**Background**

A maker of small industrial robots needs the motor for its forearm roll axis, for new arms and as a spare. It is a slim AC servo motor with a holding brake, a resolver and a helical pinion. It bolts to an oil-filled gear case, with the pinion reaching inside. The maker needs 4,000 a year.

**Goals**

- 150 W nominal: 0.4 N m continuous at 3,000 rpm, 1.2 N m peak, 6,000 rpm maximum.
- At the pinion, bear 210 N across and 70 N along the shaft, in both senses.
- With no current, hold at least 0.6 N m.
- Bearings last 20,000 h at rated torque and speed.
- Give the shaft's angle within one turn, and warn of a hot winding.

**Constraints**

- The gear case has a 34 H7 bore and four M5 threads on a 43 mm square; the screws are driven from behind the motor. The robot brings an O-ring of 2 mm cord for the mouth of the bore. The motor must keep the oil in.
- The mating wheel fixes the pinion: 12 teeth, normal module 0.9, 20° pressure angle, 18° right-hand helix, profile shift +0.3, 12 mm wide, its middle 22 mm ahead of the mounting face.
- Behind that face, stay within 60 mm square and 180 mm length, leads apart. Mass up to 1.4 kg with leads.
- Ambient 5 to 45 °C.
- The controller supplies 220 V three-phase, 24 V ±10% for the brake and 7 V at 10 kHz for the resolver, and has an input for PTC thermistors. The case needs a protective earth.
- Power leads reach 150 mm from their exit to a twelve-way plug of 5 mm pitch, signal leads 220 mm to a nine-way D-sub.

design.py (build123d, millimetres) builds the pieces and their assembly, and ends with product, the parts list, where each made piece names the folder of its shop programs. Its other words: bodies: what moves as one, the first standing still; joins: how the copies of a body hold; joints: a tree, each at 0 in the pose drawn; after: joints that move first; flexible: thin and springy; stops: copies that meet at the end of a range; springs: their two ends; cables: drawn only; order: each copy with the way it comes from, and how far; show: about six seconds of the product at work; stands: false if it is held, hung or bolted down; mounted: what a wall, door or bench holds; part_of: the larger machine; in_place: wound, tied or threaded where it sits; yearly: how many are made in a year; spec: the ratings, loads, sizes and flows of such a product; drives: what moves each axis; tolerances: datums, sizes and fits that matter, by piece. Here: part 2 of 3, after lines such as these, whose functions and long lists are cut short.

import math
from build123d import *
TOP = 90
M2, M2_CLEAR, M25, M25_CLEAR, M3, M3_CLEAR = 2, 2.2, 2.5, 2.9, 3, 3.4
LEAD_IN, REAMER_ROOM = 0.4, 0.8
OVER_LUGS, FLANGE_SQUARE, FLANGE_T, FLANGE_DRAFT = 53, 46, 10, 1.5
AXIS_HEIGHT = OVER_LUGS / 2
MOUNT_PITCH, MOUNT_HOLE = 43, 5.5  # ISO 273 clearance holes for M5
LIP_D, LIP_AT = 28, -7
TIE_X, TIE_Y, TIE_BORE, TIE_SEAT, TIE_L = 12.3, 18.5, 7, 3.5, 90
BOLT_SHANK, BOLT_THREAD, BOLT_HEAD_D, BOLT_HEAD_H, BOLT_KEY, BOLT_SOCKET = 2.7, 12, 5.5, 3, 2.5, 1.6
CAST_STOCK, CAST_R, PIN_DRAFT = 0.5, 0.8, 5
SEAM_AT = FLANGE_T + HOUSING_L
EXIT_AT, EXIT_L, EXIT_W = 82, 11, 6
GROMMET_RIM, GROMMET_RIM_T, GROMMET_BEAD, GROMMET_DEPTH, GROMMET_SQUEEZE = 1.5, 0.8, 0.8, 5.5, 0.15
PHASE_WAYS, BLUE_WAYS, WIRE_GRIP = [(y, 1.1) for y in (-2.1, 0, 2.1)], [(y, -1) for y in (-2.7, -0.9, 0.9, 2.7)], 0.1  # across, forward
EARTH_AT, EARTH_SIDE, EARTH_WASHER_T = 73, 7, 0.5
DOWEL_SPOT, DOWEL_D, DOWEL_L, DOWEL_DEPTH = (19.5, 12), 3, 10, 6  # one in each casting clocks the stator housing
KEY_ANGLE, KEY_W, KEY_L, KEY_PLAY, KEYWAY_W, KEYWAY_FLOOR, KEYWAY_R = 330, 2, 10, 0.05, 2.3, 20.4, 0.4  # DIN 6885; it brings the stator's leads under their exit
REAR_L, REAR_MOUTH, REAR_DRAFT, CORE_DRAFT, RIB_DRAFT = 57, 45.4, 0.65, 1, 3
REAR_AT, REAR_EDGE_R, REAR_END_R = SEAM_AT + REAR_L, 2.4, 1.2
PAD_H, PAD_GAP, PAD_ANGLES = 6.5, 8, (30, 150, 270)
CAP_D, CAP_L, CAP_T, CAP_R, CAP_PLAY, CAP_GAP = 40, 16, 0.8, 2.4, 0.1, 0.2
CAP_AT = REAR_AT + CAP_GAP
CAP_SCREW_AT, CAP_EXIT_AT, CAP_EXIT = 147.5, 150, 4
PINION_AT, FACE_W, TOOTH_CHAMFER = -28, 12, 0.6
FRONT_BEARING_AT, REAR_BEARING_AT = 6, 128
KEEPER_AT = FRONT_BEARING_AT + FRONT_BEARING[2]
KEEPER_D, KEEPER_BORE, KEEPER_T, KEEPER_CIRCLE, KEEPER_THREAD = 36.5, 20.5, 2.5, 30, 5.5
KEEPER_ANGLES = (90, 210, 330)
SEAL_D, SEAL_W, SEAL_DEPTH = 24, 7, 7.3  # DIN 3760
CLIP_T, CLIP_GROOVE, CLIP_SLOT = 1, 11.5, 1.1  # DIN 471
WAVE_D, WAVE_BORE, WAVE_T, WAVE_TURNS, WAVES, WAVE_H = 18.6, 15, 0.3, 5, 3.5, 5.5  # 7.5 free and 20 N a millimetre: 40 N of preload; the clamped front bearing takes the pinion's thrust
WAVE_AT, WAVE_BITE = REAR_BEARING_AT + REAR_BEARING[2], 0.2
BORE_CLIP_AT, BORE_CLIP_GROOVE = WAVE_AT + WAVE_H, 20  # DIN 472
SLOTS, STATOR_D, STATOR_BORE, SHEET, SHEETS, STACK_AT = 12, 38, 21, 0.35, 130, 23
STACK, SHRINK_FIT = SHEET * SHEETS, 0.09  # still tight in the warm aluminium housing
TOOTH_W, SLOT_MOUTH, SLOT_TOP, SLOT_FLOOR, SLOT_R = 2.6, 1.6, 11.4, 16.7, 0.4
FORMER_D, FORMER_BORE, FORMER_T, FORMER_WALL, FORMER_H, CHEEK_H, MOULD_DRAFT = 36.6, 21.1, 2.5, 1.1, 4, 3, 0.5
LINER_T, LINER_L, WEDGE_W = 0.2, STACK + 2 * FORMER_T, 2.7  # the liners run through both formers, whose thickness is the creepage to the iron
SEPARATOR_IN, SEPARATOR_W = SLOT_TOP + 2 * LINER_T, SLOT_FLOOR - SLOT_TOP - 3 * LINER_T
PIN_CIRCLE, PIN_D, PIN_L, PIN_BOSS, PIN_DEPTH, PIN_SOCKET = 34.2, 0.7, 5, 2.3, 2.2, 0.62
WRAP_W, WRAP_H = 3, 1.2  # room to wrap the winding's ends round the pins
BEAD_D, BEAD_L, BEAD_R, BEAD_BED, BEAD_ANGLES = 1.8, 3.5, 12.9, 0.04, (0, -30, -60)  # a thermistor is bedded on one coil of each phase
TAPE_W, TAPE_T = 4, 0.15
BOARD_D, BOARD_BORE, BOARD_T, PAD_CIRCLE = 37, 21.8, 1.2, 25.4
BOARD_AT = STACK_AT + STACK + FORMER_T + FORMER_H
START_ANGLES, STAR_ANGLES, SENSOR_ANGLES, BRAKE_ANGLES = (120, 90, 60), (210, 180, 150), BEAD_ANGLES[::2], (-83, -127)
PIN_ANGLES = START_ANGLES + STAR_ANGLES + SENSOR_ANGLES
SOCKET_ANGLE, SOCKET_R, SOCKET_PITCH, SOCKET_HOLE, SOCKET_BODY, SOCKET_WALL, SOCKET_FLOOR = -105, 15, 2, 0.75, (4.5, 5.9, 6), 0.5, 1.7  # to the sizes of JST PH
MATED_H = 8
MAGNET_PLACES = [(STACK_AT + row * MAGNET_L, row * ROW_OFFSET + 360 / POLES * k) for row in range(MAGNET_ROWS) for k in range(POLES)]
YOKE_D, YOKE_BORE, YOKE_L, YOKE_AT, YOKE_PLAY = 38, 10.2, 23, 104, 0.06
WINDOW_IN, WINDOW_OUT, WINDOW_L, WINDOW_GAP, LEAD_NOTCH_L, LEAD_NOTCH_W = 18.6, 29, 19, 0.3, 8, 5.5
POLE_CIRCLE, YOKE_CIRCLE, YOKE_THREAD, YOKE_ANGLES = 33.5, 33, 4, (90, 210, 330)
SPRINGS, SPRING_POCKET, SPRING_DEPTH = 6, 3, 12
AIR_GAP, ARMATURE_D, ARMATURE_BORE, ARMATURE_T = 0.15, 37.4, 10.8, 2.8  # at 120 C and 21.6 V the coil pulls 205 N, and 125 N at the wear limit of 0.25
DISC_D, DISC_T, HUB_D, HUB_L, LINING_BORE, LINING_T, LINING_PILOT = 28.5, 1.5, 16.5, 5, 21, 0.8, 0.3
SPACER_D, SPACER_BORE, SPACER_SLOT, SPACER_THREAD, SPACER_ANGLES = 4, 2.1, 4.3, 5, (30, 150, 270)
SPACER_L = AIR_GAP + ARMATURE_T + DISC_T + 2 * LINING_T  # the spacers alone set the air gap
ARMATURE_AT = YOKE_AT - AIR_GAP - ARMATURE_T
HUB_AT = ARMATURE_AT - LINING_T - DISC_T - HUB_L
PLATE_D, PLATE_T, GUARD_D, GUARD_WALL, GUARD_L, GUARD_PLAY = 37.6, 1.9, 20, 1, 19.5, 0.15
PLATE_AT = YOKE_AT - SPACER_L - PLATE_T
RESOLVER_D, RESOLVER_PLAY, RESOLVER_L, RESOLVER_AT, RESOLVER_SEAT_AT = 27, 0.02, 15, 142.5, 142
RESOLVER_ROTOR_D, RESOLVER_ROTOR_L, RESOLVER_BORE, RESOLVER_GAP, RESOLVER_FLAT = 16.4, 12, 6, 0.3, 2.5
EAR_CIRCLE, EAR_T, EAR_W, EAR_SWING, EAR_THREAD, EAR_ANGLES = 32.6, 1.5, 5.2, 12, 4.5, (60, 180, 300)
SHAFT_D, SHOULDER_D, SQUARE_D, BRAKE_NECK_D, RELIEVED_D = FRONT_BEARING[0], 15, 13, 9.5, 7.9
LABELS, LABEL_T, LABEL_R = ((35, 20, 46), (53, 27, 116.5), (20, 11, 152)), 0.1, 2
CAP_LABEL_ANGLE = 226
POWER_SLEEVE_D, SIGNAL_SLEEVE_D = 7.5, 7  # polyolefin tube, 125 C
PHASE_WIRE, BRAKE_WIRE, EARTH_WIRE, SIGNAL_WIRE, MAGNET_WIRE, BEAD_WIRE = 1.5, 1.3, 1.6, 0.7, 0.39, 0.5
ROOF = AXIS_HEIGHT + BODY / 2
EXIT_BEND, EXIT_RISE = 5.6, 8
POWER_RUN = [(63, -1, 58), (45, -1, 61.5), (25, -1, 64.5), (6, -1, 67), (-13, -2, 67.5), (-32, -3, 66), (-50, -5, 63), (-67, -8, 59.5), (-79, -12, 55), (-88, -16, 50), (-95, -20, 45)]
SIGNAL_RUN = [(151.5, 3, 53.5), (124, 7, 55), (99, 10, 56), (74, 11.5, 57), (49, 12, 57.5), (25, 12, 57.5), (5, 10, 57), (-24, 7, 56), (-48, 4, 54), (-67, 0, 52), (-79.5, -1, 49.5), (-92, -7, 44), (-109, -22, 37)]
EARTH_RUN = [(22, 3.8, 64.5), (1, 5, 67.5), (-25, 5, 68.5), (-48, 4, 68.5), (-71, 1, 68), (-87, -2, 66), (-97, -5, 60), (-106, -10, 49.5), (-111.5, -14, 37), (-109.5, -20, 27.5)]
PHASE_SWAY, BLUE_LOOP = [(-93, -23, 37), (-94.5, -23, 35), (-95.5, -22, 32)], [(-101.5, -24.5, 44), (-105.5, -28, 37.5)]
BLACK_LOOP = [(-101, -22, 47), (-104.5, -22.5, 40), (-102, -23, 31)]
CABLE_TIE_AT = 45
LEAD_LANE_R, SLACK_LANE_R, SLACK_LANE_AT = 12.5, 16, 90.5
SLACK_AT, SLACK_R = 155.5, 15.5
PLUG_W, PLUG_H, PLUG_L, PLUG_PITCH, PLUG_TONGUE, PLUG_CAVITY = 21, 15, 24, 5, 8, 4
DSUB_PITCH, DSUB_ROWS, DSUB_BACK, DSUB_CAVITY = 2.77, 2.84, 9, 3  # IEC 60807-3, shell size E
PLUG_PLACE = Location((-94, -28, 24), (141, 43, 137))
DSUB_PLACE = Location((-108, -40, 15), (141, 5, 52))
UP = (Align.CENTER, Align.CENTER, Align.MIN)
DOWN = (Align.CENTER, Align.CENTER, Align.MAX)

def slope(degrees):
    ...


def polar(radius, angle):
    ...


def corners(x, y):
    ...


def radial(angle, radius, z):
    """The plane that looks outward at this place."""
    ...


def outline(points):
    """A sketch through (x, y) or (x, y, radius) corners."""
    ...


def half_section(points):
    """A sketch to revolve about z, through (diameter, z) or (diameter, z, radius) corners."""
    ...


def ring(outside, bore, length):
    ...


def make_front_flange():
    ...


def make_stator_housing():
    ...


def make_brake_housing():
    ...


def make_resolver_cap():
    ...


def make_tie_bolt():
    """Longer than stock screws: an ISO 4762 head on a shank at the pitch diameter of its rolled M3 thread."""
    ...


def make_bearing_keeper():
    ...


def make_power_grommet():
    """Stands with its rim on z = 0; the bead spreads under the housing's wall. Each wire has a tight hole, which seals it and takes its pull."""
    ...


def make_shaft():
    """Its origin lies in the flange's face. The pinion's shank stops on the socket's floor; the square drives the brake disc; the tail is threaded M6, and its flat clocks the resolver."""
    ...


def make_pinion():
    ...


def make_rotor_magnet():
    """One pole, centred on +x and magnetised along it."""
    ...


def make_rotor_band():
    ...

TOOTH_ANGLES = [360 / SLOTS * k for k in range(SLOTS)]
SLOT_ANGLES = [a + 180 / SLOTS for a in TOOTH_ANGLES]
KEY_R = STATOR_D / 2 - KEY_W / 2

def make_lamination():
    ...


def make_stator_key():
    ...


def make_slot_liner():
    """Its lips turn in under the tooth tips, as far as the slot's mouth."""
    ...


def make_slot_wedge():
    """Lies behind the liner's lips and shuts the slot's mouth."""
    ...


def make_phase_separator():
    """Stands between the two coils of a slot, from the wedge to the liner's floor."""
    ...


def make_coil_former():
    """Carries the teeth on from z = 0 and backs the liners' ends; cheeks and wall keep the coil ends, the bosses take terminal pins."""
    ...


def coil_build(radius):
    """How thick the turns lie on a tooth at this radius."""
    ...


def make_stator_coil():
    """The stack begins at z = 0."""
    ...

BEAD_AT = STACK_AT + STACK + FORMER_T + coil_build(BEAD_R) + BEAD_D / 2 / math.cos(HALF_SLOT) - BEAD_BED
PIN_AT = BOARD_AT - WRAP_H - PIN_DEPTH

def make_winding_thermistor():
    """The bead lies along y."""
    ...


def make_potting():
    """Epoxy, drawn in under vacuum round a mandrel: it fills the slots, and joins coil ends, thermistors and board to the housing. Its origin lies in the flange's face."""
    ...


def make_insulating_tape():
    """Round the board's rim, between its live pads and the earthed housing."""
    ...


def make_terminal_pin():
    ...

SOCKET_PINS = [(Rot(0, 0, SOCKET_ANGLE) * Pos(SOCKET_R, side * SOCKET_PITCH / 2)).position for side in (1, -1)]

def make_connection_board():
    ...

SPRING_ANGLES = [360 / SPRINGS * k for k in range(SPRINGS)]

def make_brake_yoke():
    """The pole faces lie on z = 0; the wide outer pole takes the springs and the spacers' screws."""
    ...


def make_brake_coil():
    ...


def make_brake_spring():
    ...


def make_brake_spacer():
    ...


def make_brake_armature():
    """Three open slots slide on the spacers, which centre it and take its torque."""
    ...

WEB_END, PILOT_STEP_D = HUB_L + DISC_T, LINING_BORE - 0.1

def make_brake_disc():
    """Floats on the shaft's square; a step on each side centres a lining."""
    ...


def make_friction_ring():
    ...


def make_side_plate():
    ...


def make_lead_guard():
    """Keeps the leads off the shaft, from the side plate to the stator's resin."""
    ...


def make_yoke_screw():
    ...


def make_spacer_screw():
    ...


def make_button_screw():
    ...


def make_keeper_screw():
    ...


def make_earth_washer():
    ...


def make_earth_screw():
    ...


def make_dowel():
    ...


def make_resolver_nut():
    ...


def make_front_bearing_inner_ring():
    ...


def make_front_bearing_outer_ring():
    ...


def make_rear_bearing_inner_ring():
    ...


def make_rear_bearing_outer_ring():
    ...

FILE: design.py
def make_shaft_seal():
    """The air side lies on z = 0; the garter spring faces the oil."""
    r, h, w = SHAFT_D / 2, (SEAL_D - SHAFT_D) / 2, SEAL_W
    case = [(0.93, 0), (1, 0.1), (1, 0.9), (0.93, 1), (0.76, 1), (0.72, 0.95), (0.72, 0.28)]
    lip = [(0.3, 0.28), (0.25, 0.42), (0.3, 0.56), (0.3, 0.76), (0.36, 0.8), (0.36, 0.88), (0.3, 0.95), (0.23, 0.95), (0, 0.72), (0.205, 0.28), (0.21, 0.19), (0, 0.1), (0, 0.04), (0.22, 0)]
    with BuildPart() as seal:
        with BuildSketch(Plane.XZ):
            Polygon(*[(r + a * h, b * w) for a, b in case], *[(r + a * w, b * w) for a, b in lip], align=None)
            with Locations((r + 0.34 * w, 0.66 * w)):
                Circle(0.07 * w)
        revolve(axis=Axis.Z)
    return seal.part


def make_circlip():
    inner, lug, back, hole, wide, gap = CLIP_GROOVE / 2, 3.3, 1.8, 1.7, 3.4, 3.3
    across = (gap + wide) / 2
    with BuildPart() as clip:
        with BuildSketch():
            with Locations((0, 0.2 * back)):
                Circle(inner + 0.8 * back)
            with Locations((-across, -0.6 * inner), (across, -0.6 * inner)):
                Rectangle(wide, inner + lug, align=(Align.CENTER, Align.MAX))
            Circle(inner + lug, mode=Mode.INTERSECT)
            Circle(inner, mode=Mode.SUBTRACT)
            Rectangle(gap, inner + 2 * lug, align=(Align.CENTER, Align.MAX), mode=Mode.SUBTRACT)
            down = math.sqrt((inner + lug - hole) ** 2 - across**2)
            with Locations((-across, -down), (across, -down)):
                Circle(hole / 2, mode=Mode.SUBTRACT)
        extrude(amount=CLIP_T)
    return clip.part


def make_bore_circlip():
    outer, lug, back, hole, gap = BORE_CLIP_GROOVE / 2, 4.1, 2.2, 2, 5
    reach, across = outer - lug + hole, gap / 2 + hole
    turn = math.asin(across / reach)
    with BuildPart() as clip:
        with BuildSketch() as flat:
            Circle(outer + back)
            with Locations((0, -0.2 * back)):
                Circle(outer - 0.8 * back, mode=Mode.SUBTRACT)
            with Locations(Rot(0, 0, math.degrees(turn))), Locations((-gap / 4, -outer)):
                Rectangle(2 * hole + gap / 2, 2 * lug)
            mirror(about=Plane.YZ)
            Circle(outer, mode=Mode.INTERSECT)
            Rectangle(gap, 2 * outer, align=(Align.CENTER, Align.MAX), mode=Mode.SUBTRACT)
            fillet(flat.vertices(), 0.2 * back)
            with Locations(*[(side * across, -reach * math.cos(turn)) for side in (-1, 1)]):
                Circle(hole / 2, mode=Mode.SUBTRACT)
        extrude(amount=CLIP_T)
    return clip.part


def make_wave_spring():
    layer = WAVE_T + 0.03
    spread = WAVE_H + WAVE_BITE - WAVE_T - (WAVE_TURNS + 1) * layer
    share = lambda t: min(max(t, 0), 1)
    trough = lambda t: layer * (t // 1 + math.sin(math.pi / 2 * share(5 * (t % 1) - 4)) ** 2) + spread * share((t - 1.8) / (WAVE_TURNS - 0.8))
    height = lambda t: trough(t) + (trough(t + 1) - layer - trough(t)) * math.sin(math.pi * WAVES * t) ** 2
    turns = [k / 40 for k in range(40 * (WAVE_TURNS + 2) - 7)]
    edges = [Edge.make_spline([Vector(*polar(d / 2, 360 * t), height(t)) for t in turns], parameters=turns) for d in (WAVE_BORE, WAVE_D)]
    with BuildPart() as spring:
        extrude(Face.make_surface_from_curves(*edges), amount=WAVE_T, dir=(0, 0, 1))
    return spring.part


def plug_key(grow):
    """The plug's section, with the rib that keys it."""
    with BuildSketch(mode=Mode.PRIVATE) as section:
        Rectangle(SOCKET_BODY[0] - 2 * SOCKET_WALL, SOCKET_BODY[1] - 2 * SOCKET_WALL)
        Rectangle(SOCKET_BODY[0] / 2 + grow, SOCKET_PITCH / 2, align=(Align.MIN, Align.CENTER))
    return section.sketch


def make_brake_socket():
    """Stands on z = 0; its tails are cropped at the board's underside."""
    with BuildPart() as socket:
        Box(*SOCKET_BODY, align=UP)
        extrude(plug_key(SOCKET_WALL).moved(Pos(0, 0, SOCKET_FLOOR)), SOCKET_BODY[2], dir=(0, 0, 1), mode=Mode.SUBTRACT)
        with Locations((0, 0, -BOARD_T)), GridLocations(0, SOCKET_PITCH, 1, 2):
            Box(0.5, 0.5, BOARD_T + SOCKET_BODY[2] - 1, align=UP)
    return socket.part


def make_brake_plug():
    """Drawn as it sits in its socket."""
    with BuildPart() as plug:
        extrude(plug_key(0).moved(Pos(0, 0, SOCKET_FLOOR)), MATED_H - SOCKET_FLOOR, dir=(0, 0, 1))
        with Locations((0, 0, MATED_H)):
            Box(*SOCKET_BODY[:2], 1, align=DOWN)
        with GridLocations(0, SOCKET_PITCH, 1, 2):
            Box(0.5, 0.5, SOCKET_BODY[2] - 0.8, align=UP, mode=Mode.SUBTRACT)
            with Locations((0, 0, MATED_H)):
                Box(1.8, 1.5, 2, align=DOWN, mode=Mode.SUBTRACT)
    return plug.part


def make_resolver_stator():
    """Case with the sine and cosine stack and the transformer's outer half; three slotted ears set its angle."""
    bore, case, ears = RESOLVER_ROTOR_D + 2 * RESOLVER_GAP, RESOLVER_D - RESOLVER_PLAY, REAR_AT + PAD_H - RESOLVER_AT
    with BuildPart() as stator:
        revolve(half_section([(bore, 0), (case - 2 * LEAD_IN, 0), (case, LEAD_IN), (case, RESOLVER_L), (case - 2, RESOLVER_L), (case - 2, RESOLVER_L - 1), (bore + 2, RESOLVER_L - 1),
                              (bore + 2, 10), (bore, 10), (bore, 6), (bore + 2, 6), (bore + 2, 4), (bore, 4)]), Axis.Z)
        with BuildSketch(Plane.XY.offset(ears)):
            with PolarLocations(RESOLVER_D / 2 - 1, len(EAR_ANGLES), EAR_ANGLES[0]):
                Rectangle(EAR_W + 2, 2 * EAR_W, align=(Align.MIN, Align.CENTER))
            Circle(EAR_CIRCLE / 2 + EAR_W / 2, mode=Mode.INTERSECT)
            for angle in EAR_ANGLES:
                way = Edge.make_circle(EAR_CIRCLE / 2, start_angle=angle - EAR_SWING / 2, end_angle=angle + EAR_SWING / 2)
                SlotArc(way, M25_CLEAR, mode=Mode.SUBTRACT)
        extrude(amount=EAR_T)
    return stator.part


def make_resolver_rotor():
    """A flat in its bore drives it and fixes its angle."""
    d, neck = RESOLVER_ROTOR_D, RESOLVER_ROTOR_D - 3
    with BuildPart() as rotor:
        revolve(half_section([(RESOLVER_BORE, 0), (d, 0), (d, 4), (neck, 4), (neck, 6), (d, 6), (d, 10), (neck, 10), (neck, RESOLVER_ROTOR_L), (RESOLVER_BORE, RESOLVER_ROTOR_L)]), Axis.Z)
        with Locations((RESOLVER_FLAT + RESOLVER_PLAY, 0, 2)):
            Box(1, RESOLVER_BORE, RESOLVER_ROTOR_L - 2, align=(Align.MIN, Align.CENTER, Align.MIN))
    return rotor.part


def make_signal_grommet():
    """Drawn as it sits in the cap's curved wall; the cap's axis is z and the hole looks along +y."""
    flange, lip, bore = 5.5, 1.1, 2
    with BuildPart() as grommet:
        with BuildSketch(radial(TOP, 0, 0)):
            Circle(flange / 2)
        extrude(amount=CAP_D)
        with Locations((0, 0, -flange)):
            add(ring(CAP_D + 2 * lip, CAP_D - 2 * (CAP_T + lip), 2 * flange), mode=Mode.INTERSECT)
            add(ring(CAP_D, CAP_D - 2 * CAP_T, 2 * flange), mode=Mode.SUBTRACT)
        with Locations(radial(TOP, CAP_D / 2 - CAP_T / 2, 0)):
            Cylinder(CAP_EXIT / 2, CAP_T + lip)
            Cylinder(bore / 2, flange, mode=Mode.SUBTRACT)
    return grommet.part


TERMINAL_T, TERMINAL_NECK, BARREL_D, BARREL_L = 0.75, 4.2, 3.3, 4.8


def make_earth_terminal():
    with BuildPart() as terminal:
        with BuildSketch():
            Circle(5.7 / 2)
            Rectangle(TERMINAL_NECK + 0.6, 0.85 * BARREL_D, align=(Align.MIN, Align.CENTER))
            Circle(3.2 / 2, mode=Mode.SUBTRACT)
        extrude(amount=TERMINAL_T)
        with BuildSketch(Plane.YZ.offset(TERMINAL_NECK)):
            with Locations((0, BARREL_D / 2 + 0.05)):
                Circle(BARREL_D / 2)
                Circle(BARREL_D / 2 - TERMINAL_T, mode=Mode.SUBTRACT)
        extrude(amount=BARREL_L)
    return terminal.part


def label(length, width):
    with BuildPart() as film:
        with BuildSketch():
            RectangleRounded(length, width, LABEL_R)
        extrude(amount=LABEL_T)
    return film.part


def make_rating_label():
    return label(*LABELS[0][:2])


def make_article_label():
    return label(*LABELS[1][:2])


def make_resolver_label():
    """Bent round the cap, whose axis is z, with its middle on +x."""
    with BuildPart() as film:
        with BuildSketch(radial(0, 0, 0)):
            RectangleRounded(LABELS[2][1], CAP_D * math.sin(LABELS[2][0] / CAP_D), LABEL_R / 2)
        extrude(amount=CAP_D)
        with Locations((0, 0, -CAP_L / 2)):
            add(ring(CAP_D + 2 * LABEL_T, CAP_D, CAP_L), mode=Mode.INTERSECT)
    return film.part


def plug_way(column, row):
    return (column - 1.5) * PLUG_PITCH, (row - 1) * 0.9 * PLUG_PITCH


PLUG_WAYS = {"U": (0, 0), "V": (0, 1), "W": (0, 2), "sensor 1": (1, 1), "sensor 2": (1, 2), "brake 1": (3, 0), "brake 2": (3, 1), "earth": (3, 2)}


def make_power_plug():
    """Wires enter on z = 0; two tongues shield the pins and key the plug, and the lower one carries the latch."""
    with BuildPart() as plug:
        with BuildSketch():
            RectangleRounded(PLUG_W, PLUG_H - 1, 1.5)
        extrude(amount=PLUG_L)
        with Locations((0, -PLUG_H / 2 + 2, 0)):
            Box(PLUG_W + 2, 3, 3, align=UP)
        with BuildSketch(Plane.XY.offset(PLUG_L - 0.5)):
            with Locations((0, -PLUG_H / 2 + 1.5)):
                RectangleRounded(PLUG_W, 3, 0.5)
            with Locations((0, PLUG_H / 2 - 3)):
                RectangleRounded(PLUG_W, 2.5, 0.5)
        extrude(amount=PLUG_TONGUE)
        with Locations(*[(k * 6, -PLUG_H / 2 - 3.3, PLUG_L + 2) for k in (-1, 0, 1)]):
            Cylinder(4, PLUG_TONGUE, align=UP, mode=Mode.SUBTRACT)
        with Locations((PLUG_W / 2, PLUG_H / 2 - 3, 9)):
            Box(3, 4, 12, align=UP)
        with Locations((PLUG_W / 2 - 1, PLUG_H / 2 - 0.5, 19)):
            Box(4, 2.5, 9, align=UP)
        with Locations((PLUG_W / 2 - 1, PLUG_H / 2 - 4.5, PLUG_L + PLUG_TONGUE - 2.5)):
            Box(2, 2, 2, align=UP)
        with Locations(*[plug_way(c, r) for c in range(4) for r in range(3)]):
            Box(3.4, 3.2, PLUG_CAVITY, align=UP, mode=Mode.SUBTRACT)
    return plug.part


def make_power_plug_pins():
    with BuildPart() as pins:
        with Locations((0, 0.5, PLUG_L)):
            Box(3 * PLUG_PITCH + 2, 4.5, 0.3, align=UP)
            with GridLocations(PLUG_PITCH, 3, 4, 2):
                Cylinder(0.6, PLUG_TONGUE - 3, align=UP)
    return pins.part


def d_shape(width, height, radius):
    lean = height / 2 * slope(10)
    return outline([(-width / 2 - lean, -height / 2, radius), (width / 2 + lean, -height / 2, radius), (width / 2 - lean, height / 2, radius), (-width / 2 + lean, height / 2, radius)])


DSUB_WAYS = [((k - 2) * DSUB_PITCH, -DSUB_ROWS / 2) for k in range(5)] + [((k - 1.5) * DSUB_PITCH, DSUB_ROWS / 2) for k in range(4)]


def make_signal_plug_shell():
    with BuildPart() as shell:
        with BuildSketch():
            RectangleRounded(30.8, 12.5, 1)
            with GridLocations(25, 0, 2, 1):
                Circle(3.1 / 2, mode=Mode.SUBTRACT)
        extrude(amount=0.4, both=True)
        with Locations((0, 0, -1)), GridLocations(25, 0, 2, 1):
            add(ring(4.6, 3.1, 0.6))  # the rolled eyelets that join its two halves
        extrude(d_shape(17.3, 9.1, 2.8), 6.3, dir=(0, 0, 1))
        extrude(d_shape(18.8, 10.7, 2.8), 4, dir=(0, 0, -1))
        fillet(shell.faces().sort_by(Axis.Z)[0].edges(), 0.8)
        extrude(d_shape(16.5, 8.3, 2.4), DSUB_BACK, dir=(0, 0, 1), both=True, mode=Mode.SUBTRACT)
    return shell.part


def make_signal_plug_insert():
    with BuildPart() as insert:
        extrude(d_shape(16.5, 8.3, 2.4).moved(Pos(0, 0, 0.4)), DSUB_BACK + 0.4, dir=(0, 0, -1))
        with Locations(*DSUB_WAYS):
            Cylinder(0.5, 5.5, align=UP)
            with Locations((0, 0, -DSUB_BACK)):
                Cylinder(1, DSUB_CAVITY, align=UP, mode=Mode.SUBTRACT)
    return insert.part


# ---------------------------------------------------------------- leads
def power_way():
    """Up from the grommet, over a tight bend, and forward along the motor."""
    start = Vector(EXIT_AT, 0, ROOF + GROMMET_RIM_T)
    onward = Vector(-1, 0, slope(EXIT_RISE)).normalized()
    bend = Edge.make_tangent_arc(start, Vector(0, 0, 1), start + Vector(-EXIT_BEND * (1 - onward.Z), 0, -EXIT_BEND * onward.X))
    return Wire([bend, Edge.make_spline([bend @ 1, *POWER_RUN], tangents=[onward, Vector(POWER_RUN[-1]) - Vector(POWER_RUN[-2])])])


def signal_way():
    return Wire([Edge.make_spline([Vector(p) for p in SIGNAL_RUN])])


TIE_BUNDLE = POWER_SLEEVE_D + EARTH_WIRE + 0.1


def make_cable_tie():
    """Drawn round a bundle along z, with its head toward -x."""
    r, strap, wide, head = TIE_BUNDLE / 2, 0.9, 2.5, (3.6, 4.5, 4.7)
    with BuildPart() as tie:
        with Locations((-r - head[0] / 2, 0, 0)):
            Box(*head)
            fillet(tie.edges(), 0.8)
        with BuildSketch():
            Circle(r + strap)
            Circle(r, mode=Mode.SUBTRACT)
        extrude(amount=wide / 2, both=True)
    return tie.part


def frames(way, lengths):
    """Planes along a way that do not twist; x begins toward the far side."""
    side, planes = Vector(0, 1, 0), []
    for length in lengths:
        share = min(length / way.length, 1)
        ahead = way % share
        side = (side - ahead * side.dot(ahead)).normalized()
        planes.append(Plane(way @ share, x_dir=side, z_dir=ahead))
    return planes


def cable_tie_plane():
    """Square to the power sleeve, with x toward the earth wire."""
    way = power_way()
    here = frames(way, [EXIT_BEND + EXIT_AT - CABLE_TIE_AT - 2])[0]
    toward = here.x_dir * math.cos(math.radians(10)) - here.y_dir * math.sin(math.radians(10))
    return Plane(here.origin + toward * (TIE_BUNDLE - POWER_SLEEVE_D) / 2, x_dir=toward, z_dir=here.z_dir)


def at(station, angle=0, radius=0):
    """A place on or beside the motor's axis, turned about it by angle."""
    return Location(Plane((station, 0, AXIS_HEIGHT), x_dir=(0, 1, 0), z_dir=(1, 0, 0))) * Rot(0, 0, angle) * Pos(radius, 0, 0)


def spot(station, angle, radius):
    return at(station, angle, radius).position


def around(angle):
    return Vector(0, *polar(1, angle + 90))


def outward(angle):
    return Vector(0, *polar(1, angle))


BACK, FORWARD, UPWARD = Vector(1, 0, 0), Vector(-1, 0, 0), Vector(0, 0, 1)


def cable(d, finish, stops):
    """stops: (point, direction) along the wire."""
    return {"d": d, "finish": finish, "through": [["frame", [round(v, 2) for v in p], [round(v, 3) for v in Vector(way).normalized()]] for p, way in stops]}


def in_sleeve(planes, across, up):
    return [(p.from_local_coords((across, up)), p.z_dir) for p in planes]


def into(place, way, back, depth):
    """The last stretch of a wire, straight into its contact."""
    ahead = (place * Pos(0, 0, 1)).position - place.position
    return [((place * Pos(*way, z)).position, ahead) for z in (back, back + depth)]


def smooth(points):
    return [(Vector(b), Vector(c) - Vector(a)) for a, b, c in zip(points, points[1:], points[2:])]


def lane(station, radius, start, end):
    """Stops along an arc about the axis."""
    steps = max(round(abs(end - start) / 30), 1)
    return [(spot(station, a, radius), around(a) * (end - start)) for a in (start + (end - start) * k / steps for k in range(steps + 1))]


def winding_wires():
    """Each phase runs from its pin through every third coil to a star pin; the links lie over the rear coil ends."""
    wires = []
    for start, radius in zip(START_ANGLES, (14.2, 14.9, 15.6)):
        coil_end = STACK_AT + STACK + FORMER_T + coil_build(radius)
        for tooth in (start - 90 * k for k in range(3)):
            wires.append([(spot(coil_end, tooth - 3, radius), BACK - around(tooth) * 3), *lane(coil_end + 0.5, radius, tooth - 15, tooth - 75),
                          (spot(coil_end, tooth - 87, radius), FORWARD - around(tooth - 90) * 3)])
        for tooth in (start, start + 90):
            wires.append([(spot(coil_end, tooth, radius), BACK + outward(tooth)), (spot(BOARD_AT - WRAP_H / 2, tooth, (PIN_CIRCLE - PIN_D) / 2), outward(tooth))])
    return [cable(MAGNET_WIRE, "copper", stops) for stops in wires]


def thermistor_wires():
    """The three beads lie in series between two pins."""
    tip = lambda angle, side: spot(BEAD_AT, angle, BEAD_R) + around(angle) * side * BEAD_L / 2
    wires = [[(tip(a, -1), -around(a)), (tip(b, 1), -around(b))] for a, b in zip(BEAD_ANGLES, BEAD_ANGLES[1:])]
    for angle, side in zip(SENSOR_ANGLES, (1, -1)):
        wires.append([(tip(angle, side), around(angle) * side), (spot(BOARD_AT - WRAP_H / 2, angle + 14 * side, BEAD_R + 1.8), outward(angle)),
                      (spot(BOARD_AT - WRAP_H / 2, angle, (PIN_CIRCLE - PIN_D) / 2), outward(angle) - around(angle) * side)])
    return [cable(BEAD_WIRE, "black plastic", stops) for stops in wires]


def brake_wires():
    """Bonded into the yoke's notch; they pass the brake in the housing's groove, and half a turn of slack round the guard lets the plug be reached with the housings 40 apart."""
    wires, groove = [], AXIS_HEIGHT + YOKE_D / 2 + 0.9
    for side, pin in zip((-0.7, 0.7), SOCKET_PINS[::-1]):
        contact = lambda height: ((at(BOARD_AT + BOARD_T + height) * Pos(pin)).position, FORWARD)
        start = (Vector(YOKE_AT + LEAD_NOTCH_L - 1.5, side, AXIS_HEIGHT + WINDOW_OUT / 2 - WINDOW_GAP), FORWARD + UPWARD * 2)
        wires.append([start, (Vector(YOKE_AT, side, groove), FORWARD), (Vector(PLATE_AT, side, groove), FORWARD),
                      *lane(SLACK_LANE_AT - side, SLACK_LANE_R, TOP - 35, SOCKET_ANGLE + 25), contact(MATED_H), contact(MATED_H - 2)])
    return [cable(BRAKE_WIRE, "#18a0f0 plastic", stops) for stops in wires]


def power_wires():
    way, face = power_way(), BOARD_AT + BOARD_T
    planes = frames(way, [0, 2.7, 5.4, 8, 14, 22, *range(35, int(way.length) - 6, 14), way.length])
    under = lambda across, up: (Vector(EXIT_AT - up, across, ROOF - GROMMET_DEPTH), UPWARD)
    to_plug = lambda name: into(PLUG_PLACE, plug_way(*PLUG_WAYS[name]), 0, PLUG_CAVITY)
    wires = [cable(POWER_SLEEVE_D, "black rubber", in_sleeve(planes, 0, 0))]
    for name, finish, angle, (across, up), sway in zip("UVW", ("red plastic", "white plastic", "#123c9c plastic"), START_ANGLES, PHASE_WAYS, PHASE_SWAY):
        sleeved, last = in_sleeve(planes, across, up), to_plug(name)
        wires.append(cable(PHASE_WIRE, finish, [(spot(face, angle, PAD_CIRCLE / 2), BACK), under(across, up), *sleeved, *smooth([sleeved[-1][0], sway, last[0][0]]), *last]))
    pads = zip(("brake 1", "brake 2", "sensor 1", "sensor 2"), (BRAKE_ANGLES[1] + 360, BRAKE_ANGLES[0] + 360, *SENSOR_ANGLES[::-1]))
    for k, ((name, angle), (across, up)) in enumerate(zip(pads, BLUE_WAYS)):
        turn, station = math.copysign(1, TOP - angle), EXIT_AT - up + (3 if k in (1, 2) else 0)
        inside = [*[(spot(z, angle, PAD_CIRCLE / 2), BACK) for z in (face, station - 4.5)], *lane(station, LEAD_LANE_R, angle + 25 * turn, TOP - 35 * turn)]
        sleeved, last = in_sleeve(planes, across, up), to_plug(name)
        finish, bow = ("black plastic", BLACK_LOOP) if name == "sensor 2" else ("#18a0f0 plastic", [Vector(p) + Vector(0.7, 0.6, -0.9) * k for p in BLUE_LOOP])
        wires.append(cable(BRAKE_WIRE, finish, [*inside, under(across, up), *sleeved, *smooth([sleeved[-1][0], *bow, last[0][0]]), *last]))
    tie, barrel = cable_tie_plane(), ROOF + BARREL_D / 2 + 0.05
    tied = tie.from_local_coords(((TIE_BUNDLE - EARTH_WIRE) / 2, 0))
    crimp = [(Vector(EARTH_AT - TERMINAL_NECK - x, EARTH_SIDE, barrel), FORWARD) for x in (0.5, BARREL_L + 0.5)]
    last = to_plug("earth")
    wires.append(cable(EARTH_WIRE, "#3fb56a plastic", [*crimp, (tied, tie.z_dir), *smooth([tied, *EARTH_RUN, last[0][0]]), *last]))
    return wires


def signal_wires():
    way = signal_way()
    planes = frames(way, [*range(0, int(way.length) - 8, 14), way.length])
    wires = [cable(SIGNAL_SLEEVE_D, "black rubber", in_sleeve(planes, 0, 0))]
    for k, colour in enumerate(("red", "white", "yellow", "blue", "orange", "black")):
        a, b = polar(0.75, 60 * k)
        slack = [(spot(SLACK_AT + a, angle, SLACK_R - b), -around(angle)) for angle in range(TOP + 165, TOP + 44, -30)]  # lets the cap come off without unpinning the plug
        start = (spot(SLACK_AT + a, TOP + 185, RESOLVER_D / 2), outward(TOP + 185) - around(TOP + 185))
        rise = [start, *slack, *[(Vector(CAP_EXIT_AT + a, b, AXIS_HEIGHT + z), UPWARD) for z in (CAP_D / 2 - 2, CAP_D / 2 + 0.5)]]
        loop = (Vector(CAP_EXIT_AT + 5.5 + a, 1.5 + b, ROOF + 2), UPWARD + Vector(0, 0.3, 0))
        wires.append(cable(SIGNAL_WIRE, f"{colour} plastic", [*rise, loop, *in_sleeve(planes, b, a), *into(DSUB_PLACE, DSUB_WAYS[(2, 7, 0, 1, 3, 8)[k]], -DSUB_BACK, DSUB_CAVITY)]))
    return wires


FLIP = Rot(0, 180, 0)
LOOK_OUT = Rot(0, 90, 0)
ROOF_TILT = Rot(0, REAR_DRAFT, 0)

if __name__ == "__main__":
    lamination, former, liner, coil, pin, magnet = make_lamination(), make_coil_former(), make_slot_liner(), make_stator_coil(), make_terminal_pin(), make_rotor_magnet()
    wedge, separator, bead, dowel = make_slot_wedge(), make_phase_separator(), make_winding_thermistor(), make_dowel()
    tie_bolt, yoke_screw, button_screw, spacer_screw, keeper_screw = make_tie_bolt(), make_yoke_screw(), make_button_screw(), make_spacer_screw(), make_keeper_screw()
    spring, spacer, lining = make_brake_spring(), make_brake_spacer(), make_friction_ring()
    assembly = Compound(children=[
        at(0) * make_front_flange(),  # Front flange-1
        at(FLANGE_T) * make_stator_housing(),  # Stator housing-1
        at(SEAM_AT) * make_brake_housing(),  # Brake housing-1
        at(CAP_AT) * make_resolver_cap(),  # Resolver cap-1
        *[at(TIE_SEAT) * Pos(x, y) * FLIP * tie_bolt for x, y in corners(TIE_X, TIE_Y)],  # Tie bolt, thread lock
        *[at(station) * Pos(*DOWEL_SPOT) * dowel for station in (FLANGE_T - DOWEL_DEPTH, SEAM_AT + DOWEL_DEPTH - DOWEL_L)],  # Dowel
        *[at(CAP_SCREW_AT, a, CAP_D / 2) * LOOK_OUT * button_screw for a in PAD_ANGLES],  # Cap screw, thread lock
        at(0) * make_shaft(),  # Shaft-1
        at(PINION_AT) * make_pinion(),  # Pinion-1
        *[at(station, a) * magnet for station, a in MAGNET_PLACES],  # Rotor magnet
        at(STACK_AT) * make_rotor_band(),  # Rotor band-1
        at(LIP_AT + SEAL_DEPTH) * FLIP * make_shaft_seal(),  # Shaft seal-1
        at(FRONT_BEARING_AT - CLIP_T) * make_circlip(),  # Circlip-1
        at(FRONT_BEARING_AT) * make_front_bearing_inner_ring(),  # Front bearing inner ring-1
        at(FRONT_BEARING_AT) * make_front_bearing_outer_ring(),  # Front bearing outer ring-1

        at(KEEPER_AT) * make_bearing_keeper(),  # Bearing keeper-1
        *[at(KEEPER_AT + KEEPER_T, a, KEEPER_CIRCLE / 2) * keeper_screw for a in KEEPER_ANGLES],  # Keeper screw, thread lock
        at(REAR_BEARING_AT) * make_rear_bearing_inner_ring(),  # Rear bearing inner ring-1
        at(REAR_BEARING_AT) * make_rear_bearing_outer_ring(),  # Rear bearing outer ring-1
        at(WAVE_AT - WAVE_BITE) * make_wave_spring(),  # Wave spring-1
        at(BORE_CLIP_AT) * make_bore_circlip(),  # Bore circlip-1
        *[at(STACK_AT + k * SHEET) * lamination for k in range(SHEETS)],  # Stator lamination
        at(STACK_AT + KEY_L / 2, KEY_ANGLE, KEY_R) * LOOK_OUT * make_stator_key(),  # Stator key-1
        at(STACK_AT) * FLIP * former,  # Coil former-1
        at(STACK_AT + STACK) * former,  # Coil former-2
        *[at(STACK_AT - FORMER_T, a) * liner for a in SLOT_ANGLES],  # Slot liner
        *[at(STACK_AT - FORMER_T, a, SLOT_TOP + LINER_T) * wedge for a in SLOT_ANGLES],  # Slot wedge
        *[at(STACK_AT - FORMER_T, a, SEPARATOR_IN) * separator for a in SLOT_ANGLES],  # Phase separator
        *[at(STACK_AT, a) * coil for a in TOOTH_ANGLES],  # Stator coil
        *[at(BEAD_AT, a, BEAD_R) * bead for a in BEAD_ANGLES],  # Winding thermistor
        at(0) * make_potting(),  # Potting-1
        *[at(PIN_AT, a, PIN_CIRCLE / 2) * pin for a in PIN_ANGLES],  # Terminal pin
        at(BOARD_AT) * make_connection_board(),  # Connection board-1
        at(BOARD_AT - TAPE_W / 2) * make_insulating_tape(),  # Insulating tape-1
        at(BOARD_AT + BOARD_T, SOCKET_ANGLE, SOCKET_R) * make_brake_socket(),  # Brake socket-1
        at(BOARD_AT + BOARD_T, SOCKET_ANGLE, SOCKET_R) * make_brake_plug(),  # Brake plug-1
        at(PLATE_AT + PLATE_T - GUARD_L) * make_lead_guard(),  # Lead guard-1
        at(PLATE_AT) * make_side_plate(),  # Side plate-1
        *[at(YOKE_AT - SPACER_L, a, POLE_CIRCLE / 2) * spacer for a in SPACER_ANGLES],  # Brake spacer
        *[at(PLATE_AT, a, POLE_CIRCLE / 2) * FLIP * spacer_screw for a in SPACER_ANGLES],  # Spacer screw, thread lock
        at(HUB_AT) * make_brake_disc(),  # Brake disc-1
        *[at(HUB_AT + z) * lining for z in (HUB_L - LINING_T, WEB_END)],  # Friction ring
        at(ARMATURE_AT) * make_brake_armature(),  # Brake armature-1
        at(YOKE_AT) * make_brake_yoke(),  # Brake yoke-1
        at(YOKE_AT + 1) * make_brake_coil(),  # Brake coil-1
        *[at(YOKE_AT - AIR_GAP, a, POLE_CIRCLE / 2) * spring for a in SPRING_ANGLES],  # Brake spring
        *[at(REAR_AT, a, YOKE_CIRCLE / 2) * yoke_screw for a in YOKE_ANGLES],  # Yoke screw, thread lock
        at(RESOLVER_AT) * make_resolver_stator(),  # Resolver stator-1
        at(RESOLVER_AT) * make_resolver_rotor(),  # Resolver rotor-1
        at(RESOLVER_AT + RESOLVER_ROTOR_L) * make_resolver_nut(),  # Resolver nut, thread lock-1
        *[at(REAR_AT + PAD_H + EAR_T, a, EAR_CIRCLE / 2) * button_screw for a in EAR_ANGLES],  # Resolver screw, thread lock
        Pos(EXIT_AT, 0, ROOF) * make_power_grommet(),  # Power grommet-1
        at(CAP_EXIT_AT) * make_signal_grommet(),  # Signal grommet-1
        Location((EARTH_AT, EARTH_SIDE, ROOF), (0, 0, 180)) * make_earth_terminal(),  # Earth terminal-1
        Pos(EARTH_AT, EARTH_SIDE, ROOF + TERMINAL_T) * make_earth_washer(),  # Earth washer-1
        Pos(EARTH_AT, EARTH_SIDE, ROOF + TERMINAL_T + EARTH_WASHER_T) * make_earth_screw(),  # Earth screw-1
        Pos(LABELS[0][2], -1, ROOF) * make_rating_label(),  # Rating label-1
        Pos(SEAM_AT - CAST_STOCK, 0, AXIS_HEIGHT + REAR_MOUTH / 2) * ROOF_TILT * Pos(LABELS[1][2] - SEAM_AT, 0) * make_article_label(),  # Article label-1
        at(LABELS[2][2], CAP_LABEL_ANGLE) * make_resolver_label(),  # Resolver label-1
        Location(cable_tie_plane()) * make_cable_tie(),  # Cable tie-1
        PLUG_PLACE * make_power_plug(),  # Power plug-1
        PLUG_PLACE * make_power_plug_pins(),  # Power plug pins-1
        DSUB_PLACE * make_signal_plug_shell(),  # Signal plug shell-1
        DSUB_PLACE * make_signal_plug_insert(),  # Signal plug insert-1
    ])


def copies(name, count):
    return [f"{name}-{k + 1}" for k in range(count)]


def put(names, way, travel):
    return {"put": [names] if isinstance(names, str) else names, "from": list(way), "travel": travel}


def thread(male, d, pitch, start, end):
    return {"male": male, "d": d, "pitch": pitch, "from": list(start), "to": list(end)}


def fit(d, z, size, position=0.04, angle=0):
    return {"at": [*polar(d / 2, angle), z], "size": size, "position": position}


def face(radius, z, place, angle=0):
    return {"at": [*polar(radius, angle), z], "place": place}


def dowel_hole(z, size):
    return {"at": [*DOWEL_SPOT, z], "size": size, "position": 0.06}


MESH = [PINION_AT + FACE_W / 2, 0, AXIS_HEIGHT]
LAMINATIONS, MAGNETS, COILS, LINERS = copies("Stator lamination", SHEETS), copies("Rotor magnet", len(MAGNET_PLACES)), copies("Stator coil", SLOTS), copies("Slot liner", SLOTS)
WEDGES, SEPARATORS, BEADS = copies("Slot wedge", SLOTS), copies("Phase separator", SLOTS), copies("Winding thermistor", len(BEAD_ANGLES))
PINS, BRAKE_SPRINGS, LININGS = copies("Terminal pin", len(PIN_ANGLES)), copies("Brake spring", SPRINGS), copies("Friction ring", 2)
RESOLVER = "frameless brushless resolver, size 11, single speed, 7 V 10 kHz, bore 6 with flat"
POWER_PLUG = "latching power plug, 12 ways, 5 mm pitch, 400 V 10 A, crimp contacts"
SIGNAL_PLUG = "D-sub plug, 9 ways, crimp contacts"

product = {
    "name": "Robot servo motor with brake, resolver and pinion",
    "yearly": 4000,
    "part_of": "industrial robot, axis 4",
    "stands": False,
    "mounted": ["Front flange-1"],
    "pieces": {
        "Front flange": {"folder": "front_flange", "material": "aluminium A380", "finish": "aluminium"},
        "Stator housing": {"folder": "stator_housing", "material": "aluminium 6063-T6", "finish": "aluminium"},
        "Brake housing": {"folder": "brake_housing", "material": "aluminium A380", "finish": "aluminium"},
        "Resolver cap": {"folder": "resolver_cap", "material": "steel DC01", "finish": "nickel"},
        "Tie bolt, thread lock": {"folder": "tie_bolt", "material": "bolt steel 23MnB4", "finish": "blackened steel",
                     "threads": [thread(True, M3, 0.5, (0, 0, BOLT_THREAD - TIE_L), (0, 0, -TIE_L))]},
        "Shaft": {"folder": "shaft", "material": "alloy steel 42CrMo4", "finish": "bright steel"},
        "Pinion": {"folder": "pinion", "material": "case-hardening steel 16MnCr5", "finish": "steel"},
        "Bearing keeper": {"folder": "bearing_keeper", "material": "mild steel S235", "finish": "zinc steel"},
        "Stator lamination": {"folder": "stator_lamination", "material": "electrical steel M270-35A", "finish": "steel"},
        "Coil former": {"folder": "coil_former", "material": "PBT-GF30 V0", "finish": "#e8e2cc plastic"},
        # Liners, wedges and separators are of one class F film, polyester faced with aramid paper
        "Slot liner": {"folder": "slot_liner", "material": "PET", "finish": "white plastic"},
        "Slot wedge": {"folder": "slot_wedge", "material": "PET", "finish": "white plastic"},
        "Phase separator": {"folder": "phase_separator", "material": "PET", "finish": "white plastic"},
        "Connection board": {"folder": "connection_board", "material": "FR4", "finish": "green"},
        "Brake yoke": {"folder": "brake_yoke", "material": "free-cutting steel 11SMnPb30", "finish": "zinc steel"},
        "Brake armature": {"folder": "brake_armature", "material": "mild steel S235", "finish": "steel"},
        "Brake disc": {"folder": "brake_disc", "material": "free-cutting steel 11SMnPb30", "finish": "blackened steel"},
        "Side plate": {"folder": "side_plate", "material": "mild steel S235", "finish": "steel"},
        "Brake spacer": {"folder": "brake_spacer", "material": "stainless steel 303", "finish": "stainless steel"},
        "Lead guard": {"folder": "lead_guard", "material": "phenolic laminate", "finish": "#7a4a24 plastic"},
        "Brake spring": {"folder": "brake_spring", "material": "spring steel", "finish": "bright steel"},
        "Power grommet": {"folder": "power_grommet", "material": "rubber NBR", "finish": "black rubber"},
        "Rotor magnet": {"bought": "arc magnet R10 x R8 x 22.75, 44 degrees, sintered neodymium N40SH, parallel oriented, coated, unmagnetised", "material": "neodymium", "finish": "nickel", "grams": 2.36},
        "Rotor band": {"bought": "aramid banding cord with epoxy, 0.15 thick", "material": "aramid cord", "finish": "#c9a227 plastic", "grams": 0.6},
        "Stator coil": {"bought": "enamelled copper wire 0.355, class H, 53 turns", "material": "copper", "finish": "copper", "grams": 5.2},
        "Potting": {"bought": "two-part epoxy potting resin, filled, class F, 1 W/mK", "material": "epoxy resin", "finish": "#8a5a1e plastic", "grams": 14},
        "Winding thermistor": {"bought": "miniature PTC winding thermistor 125 C, DIN 44081, sleeved for 2.5 kV", "material": "ceramic in resin", "finish": "black plastic", "grams": 0.03},
        "Insulating tape": {"bought": "self-adhesive polyimide tape 4 wide, class H, 6 kV, two turns", "material": "polyimide film", "finish": "#c87a14 plastic", "grams": 0.1},
        "Brake coil": {"bought": "self-bonding enamelled copper wire 0.2, 1650 turns, 24 V 8.5 W, for a brake of 1.1 N m", "material": "copper", "finish": "copper", "grams": 35},
        "Friction ring": {"bought": "moulded brake lining ring 28.5 x 21 x 0.8, asbestos-free, dry friction 0.4", "material": "brake lining", "finish": "#4a3524 plastic", "grams": 0.45},
        "Brake socket": {"bought": "keyed board header, 2 ways, 2 mm pitch, 2 A, heat-stabilised for 125 C", "material": "pa66", "finish": "natural white nylon", "grams": 0.15},
        "Brake plug": {"bought": "keyed crimp housing with its contacts, 2 ways, 2 mm pitch, 2 A, heat-stabilised for 125 C", "material": "pa66", "finish": "natural white nylon", "grams": 0.12},
        "Terminal pin": {"bought": "knurled press-in solder pin 0.7 x 5, tinned brass", "material": "brass", "finish": "tin", "grams": 0.016},
        "Resolver stator": {"bought": RESOLVER, "material": "steel and copper", "finish": "steel", "grams": 30},
        "Resolver rotor": {"bought": RESOLVER, "material": "steel and copper", "finish": "copper", "grams": 12},
        # Both bearings are sealed, and ordered with clearance C3 (ISO 5753) for their k5 seats
        "Front bearing inner ring": {"bought": "BEARING 6901"},
        "Front bearing outer ring": {"bought": "BEARING 6901"},
        "Rear bearing inner ring": {"bought": "BEARING 698"},
        "Rear bearing outer ring": {"bought": "BEARING 698"},
        "Shaft seal": {"bought": "rotary shaft seal 12 x 24 x 7, type AS, FKM", "material": "rubber FKM", "finish": "black rubber", "grams": 4.5},
        "Circlip": {"bought": "shaft circlip DIN 471 12 x 1, groove 11.5 x 1.1", "material": "spring steel", "finish": "blackened spring steel", "grams": 0.5, "flexible": True},
        "Bore circlip": {"bought": "bore circlip DIN 472 19 x 1, groove 20 x 1.1", "material": "spring steel", "finish": "blackened spring steel", "grams": 0.8, "flexible": True},
        "Wave spring": {"bought": "crest-to-crest wave spring with flat ends, 18.6 x 15 x 0.3, 5 turns, 7.5 free, 40 N at 5.5", "material": "spring steel", "finish": "bright steel", "grams": 1.5, "flexible": True},
        "Stator key": {"bought": "square-ended parallel key DIN6885 B 2 x 2 x 10, steel C45", "material": "steel C45", "finish": "bright steel", "grams": 0.31},
        "Dowel": {"bought": "ISO2338 3x10"},
        "Yoke screw, thread lock": {"bought": "ISO4762 M2.5x20", "finish": "blackened steel"},
        "Spacer screw, thread lock": {"bought": "ISO4762 M2x12", "finish": "blackened steel"},
        "Keeper screw, thread lock": {"bought": "ISO7380 M2.5x6", "finish": "blackened steel"},
        "Resolver screw, thread lock": {"bought": "ISO7380 M2.5x5", "finish": "blackened steel"},
        "Cap screw, thread lock": {"bought": "ISO7380 M2.5x5", "finish": "blackened steel"},
        "Earth washer": {"bought": "DIN137 M3"},
        "Earth screw": {"bought": "ISO7380 M3x5"},
        "Resolver nut, thread lock": {"bought": "ISO4035 M6"},
        "Earth terminal": {"bought": "bare crimp ring terminal M3, 0.5-1.5 mm2", "material": "copper, tinned", "finish": "tin", "grams": 0.42},
        "Signal grommet": {"bought": "soft lead grommet, bore 2, for a 4 mm hole in 0.8 mm sheet", "material": "rubber", "finish": "black rubber", "grams": 0.1},
        "Rating label": {"bought": "blank self-adhesive polyester label 35 x 20", "material": "PET", "finish": "white plastic", "grams": 0.1},
        "Article label": {"bought": "blank self-adhesive polyester label 53 x 27", "material": "PET", "finish": "white plastic", "grams": 0.2},
        "Resolver label": {"bought": "blank self-adhesive polyester label 20 x 11", "material": "PET", "finish": "white plastic", "grams": 0.03},
        "Cable tie": {"bought": "cable tie 2.5 x 100, nylon, 80 N", "material": "pa66", "finish": "natural white nylon", "grams": 0.3, "flexible": True},
        "Power plug": {"bought": POWER_PLUG, "material": "PA6", "finish": "black plastic", "grams": 8},
        "Power plug pins": {"bought": POWER_PLUG, "material": "brass", "finish": "gold", "grams": 0.55},
        "Signal plug shell": {"bought": SIGNAL_PLUG, "material": "steel", "finish": "zinc steel", "grams": 4},
        "Signal plug insert": {"bought": SIGNAL_PLUG, "material": "PBT-GF30", "finish": "black plastic", "grams": 2.5},
    },
    "bodies": {
        "frame": ["Front flange-1"],
        "rotor": ["Shaft-1", "Pinion-1", *MAGNETS, "Rotor band-1", "Circlip-1", "Front bearing inner ring-1", "Rear bearing inner ring-1", "Resolver rotor-1", "Resolver nut, thread lock-1"],
        "disc": ["Brake disc-1", *LININGS],
        "armature": ["Brake armature-1"],
    },
    "joins": [
        *[[a, b, "glue"] for a, b in zip(LAMINATIONS, LAMINATIONS[1:])],  # bonding varnish, baked in the stack
        *[[sheet, "Stator housing-1", "press"] for sheet in LAMINATIONS],  # the housing is shrunk on at 180 C
        *[[coil, former, "tie"] for coil in COILS for former in copies("Coil former", 2)],  # wound from the bore, by a needle that stays in the slots' mouths
        ["Stator key-1", LAMINATIONS[1], "glue"],
        *[[bead, COILS[TOOTH_ANGLES.index(a % 360)], "glue"] for bead, a in zip(BEADS, BEAD_ANGLES)],
        *[["Potting-1", name, "glue"] for name in ("Stator housing-1", *copies("Coil former", 2), *COILS, *LINERS, *WEDGES, *SEPARATORS)],
        *[[pin, "Coil former-2", "press"] for pin in PINS],
        *[[name, "Connection board-1", "solder"] for name in (*PINS, "Brake socket-1")],
        ["Brake plug-1", "Brake socket-1", "press"],
        ["Insulating tape-1", "Connection board-1", "glue"],
        ["Pinion-1", "Shaft-1", "press"],
        *[[magnet, "Shaft-1", "glue"] for magnet in MAGNETS],  # flexible class F epoxy with spacer beads, cured at 80 C, since the magnets do not grow with the warm shaft
        *[["Rotor band-1", magnet, "tie"] for magnet in MAGNETS],
        ["Front bearing inner ring-1", "Shaft-1", "press"],
        ["Rear bearing inner ring-1", "Shaft-1", "press"],
        ["Circlip-1", "Shaft-1", "snap"],
        ["Bore circlip-1", "Brake housing-1", "snap"],
        ["Dowel-1", "Front flange-1", "press"],
        ["Dowel-2", "Brake housing-1", "press"],
        ["Shaft seal-1", "Front flange-1", "press"],
        *[[name, "Brake disc-1", "glue"] for name in LININGS],
        ["Brake coil-1", "Brake yoke-1", "glue"],  # potted
        ["Lead guard-1", "Side plate-1", "glue"],
        ["Power grommet-1", "Stator housing-1", "snap"],
        ["Signal grommet-1", "Resolver cap-1", "snap"],
        ["Rating label-1", "Stator housing-1", "glue"],
        ["Article label-1", "Brake housing-1", "glue"],
        ["Resolver label-1", "Resolver cap-1", "glue"],
    ],
    "joints": [
        {"name": "brake", "type": "slide", "on": "frame", "moves": "armature", "at": [ARMATURE_AT, 0, AXIS_HEIGHT], "axis": [1, 0, 0], "range": [0, AIR_GAP]},  # its coil opens it, its springs close it
        {"name": "shaft", "type": "hinge", "on": "frame", "moves": "rotor", "at": [FRONT_BEARING_AT, 0, AXIS_HEIGHT], "axis": [1, 0, 0], "after": {"brake": AIR_GAP, "float": AIR_GAP / 2}},
        {"name": "float", "type": "slide", "on": "rotor", "moves": "disc", "at": [HUB_AT, 0, AXIS_HEIGHT], "axis": [1, 0, 0], "range": [0, AIR_GAP], "after": {"brake": AIR_GAP}},  # the open disc finds its own place
    ],
    "stops": [
        {"joint": "brake", "at": 0, "between": ["Brake armature-1", "Friction ring-2"]},
        {"joint": "brake", "at": AIR_GAP, "between": ["Brake armature-1", "Brake yoke-1"]},
        {"joint": "float", "at": 0, "between": ["Friction ring-1", "Side plate-1"]},
        {"joint": "float", "at": AIR_GAP, "between": ["Friction ring-2", "Brake armature-1"]},
    ],
    "springs": [{"copy": name, "from": ["armature", list(spot(YOKE_AT - AIR_GAP, a, POLE_CIRCLE / 2))], "to": ["frame", list(spot(YOKE_AT + SPRING_DEPTH, a, POLE_CIRCLE / 2))]}
                for name, a in zip(BRAKE_SPRINGS, SPRING_ANGLES)],
    "drives": [
        {"joint": "shaft", "by": ["Stator coil-1", "Rotor magnet-1"], "rated": 0.4, "peak": 1.2, "speed": 36000, "brake": True},
        # 3000 rpm rated, 6000 rpm at most; all coils and all magnets drive, and one of each is named
    ],
    # Rails, all from the robot's controller, which fuses them and whose stop circuit cuts the first two:
    #   phases U, V, W, 220 V AC, 1.3 A rated and 3.9 A peak: servo amplifier, power plug, red, white and blue 0.5 mm2, board, coils in star
    #   brake, 24 V DC, 0.35 A: brake relay with its varistor, power plug, two light blue 0.25 mm2, board, keyed socket and plug, brake coil
    #   thermistor, 5 V, 5 mA: temperature input, power plug, light blue and black 0.25 mm2, board, three PTC beads in series on the coil ends
    #   resolver, 7 V 10 kHz, 50 mA: measuring board, D-sub, three pairs of 0.1 mm2 for excitation, sine and cosine
    #   earth: power plug, green-yellow 0.75 mm2, ring terminal on the stator housing
    "cables": [*power_wires(), *signal_wires(), *winding_wires(), *thermistor_wires(), *brake_wires()],
    "order": [
        {"group": "board", "steps": [{"put": ["Connection board-1"]}, put("Brake socket-1", BACK, 3)]},  # with the seven leads soldered in
        {"group": "stator", "steps": [
            {"put": [LAMINATIONS[0]]},
            *[put(sheet, BACK, 2) for sheet in LAMINATIONS[1:]],
            put("Stator key-1", outward(KEY_ANGLE), 3),
            put("Coil former-1", FORWARD, 5),
            put("Coil former-2", BACK, 5),
            put(LINERS, BACK, 56),
            put(PINS, BACK, 6),
            *[{"put": [coil], "in_place": "wound"} for coil in COILS],
            put(WEDGES, FORWARD, 56),
            put(SEPARATORS, FORWARD, 56),
            put(BEADS, BACK, 4),
            put("@board", BACK, 6),
            {"put": ["Insulating tape-1"], "in_place": "wound"},
        ]},
        {"group": "housed stator", "steps": [
            {"put": ["Stator housing-1"]},
            put("@stator", BACK, 75),
            put("Earth terminal-1", UPWARD, 5),
            put("Earth washer-1", UPWARD, 5),
            put("Earth screw-1", UPWARD, 7),
            # Upright on a silicone mandrel, which fills the bore and shuts the front end and the keyway; the resin goes in through the board's three holes
            {"put": ["Potting-1"], "in_place": "poured"},
            put("Power grommet-1", UPWARD, 8),  # slid down the leads, which already hang out of the bare slot
        ]},
        {"group": "magnet rotor", "steps": [
            {"put": ["Shaft-1"]},
            *[put(name, outward(a), 4) for name, (_, a) in zip(MAGNETS, MAGNET_PLACES)],  # a comb, clocked by the shaft's flat, spaces and holds them while the glue cures
            {"put": ["Rotor band-1"], "in_place": "wound"},  # under tension; then balanced and magnetised
        ]},
        {"group": "lined disc", "steps": [{"put": ["Brake disc-1"]}, put(LININGS[0], FORWARD, 7), put(LININGS[1], BACK, 3)]},  # then ground to thickness on both faces
        {"group": "guarded plate", "steps": [{"put": ["Side plate-1"]}, put("Lead guard-1", FORWARD, 4)]},
        {"group": "brake", "steps": [
            {"put": ["Brake yoke-1"]},
            put("Brake coil-1", FORWARD, 21),
            put(BRAKE_SPRINGS, FORWARD, 15),
            put(copies("Brake spacer", 3), FORWARD, 5),
            put("Brake armature-1", FORWARD, 8),
            put("@lined disc", FORWARD, 8),  # centred on a square mandrel
            put("@guarded plate", FORWARD, 8),
            put(copies("Spacer screw, thread lock", 3), FORWARD, 14),  # air gap, torque and release are then tried on the unit
        ]},
        {"group": "rear end", "steps": [
            {"put": ["Brake housing-1"]},
            put("Dowel-2", FORWARD, 8),
            put("@brake", FORWARD, 48),
            put(copies("Yoke screw, thread lock", 3), BACK, 29),
        ]},
        {"group": "cap", "steps": [{"put": ["Resolver cap-1"]}, put("Signal grommet-1", UPWARD, 5)]},
        {"put": ["Front flange-1"]},
        put("Dowel-1", BACK, 8),
        put(["Front bearing inner ring-1", "Front bearing outer ring-1"], BACK, 8),
        put("Bearing keeper-1", BACK, 3),
        put(copies("Keeper screw, thread lock", 3), BACK, 8),
        put("@magnet rotor", BACK, 28),
        put("Circlip-1", FORWARD, 20),
        put("Shaft seal-1", FORWARD, 13),
        put("Pinion-1", FORWARD, 16),  # 5 kN, taken by a sleeve on the shaft's shoulder and not by the bearing
        put("@housed stator", BACK, 150),
        put("Brake plug-1", BACK, 14),  # while the rear end hangs on the shaft, 40 short of home
        put("@rear end", BACK, 85),  # the shaft is turned until its square enters the disc
        put(copies("Tie bolt, thread lock", 4), FORWARD, 105),
        put(["Rear bearing inner ring-1", "Rear bearing outer ring-1"], BACK, 32),  # pressed by its inner ring, against a stop on the pinion's end
        put("Wave spring-1", BACK, 26),
        put("Bore circlip-1", BACK, 21),
        put(["Resolver stator-1", "Resolver rotor-1"], BACK, 18),  # the stator is turned to the commutation angle after the nut is tight
        put("Resolver nut, thread lock-1", BACK, 6),
        put(copies("Resolver screw, thread lock", 3), BACK, 12),
        put("@cap", BACK, 17),
        *[put(name, outward(a), 7) for name, a in zip(copies("Cap screw, thread lock", 3), PAD_ANGLES)],
        put(["Rating label-1", "Article label-1"], UPWARD, 5),
        put("Resolver label-1", outward(CAP_LABEL_ANGLE), 5),
        {"put": ["Cable tie-1"], "in_place": "tied"},
        # Contacts are crimped on the wires and click into their plugs from behind; each plug comes as one
        put(["Power plug-1", "Power plug pins-1"], (0, -1, 0), 30),
        put(["Signal plug shell-1", "Signal plug insert-1"], FORWARD, 30),
    ],
    "show": [
        {"move": {"brake": AIR_GAP, "float": AIR_GAP / 2}, "seconds": 0.4},
        {"move": {"shaft": 1080}, "seconds": 2.8},
        {"move": {"shaft": 0}, "seconds": 2.4},
        {"move": {"brake": 0, "float": 0}, "seconds": 0.4},
    ],
    "spec": {"grams": 1050, "volts": 220, "watts": 150, "rpm": 3000, "celsius": [5, 45], "mates": [["Front flange-1", f"holes {MOUNT_PITCH}"]],
             "loads": [{"on": "Pinion-1", "newtons": 210, "way": [0, 0, -1], "at": MESH}, {"on": "Pinion-1", "newtons": 70, "way": [1, 0, 0], "at": MESH},
                       {"joint": "shaft", "newton_metres": 1.2}]},
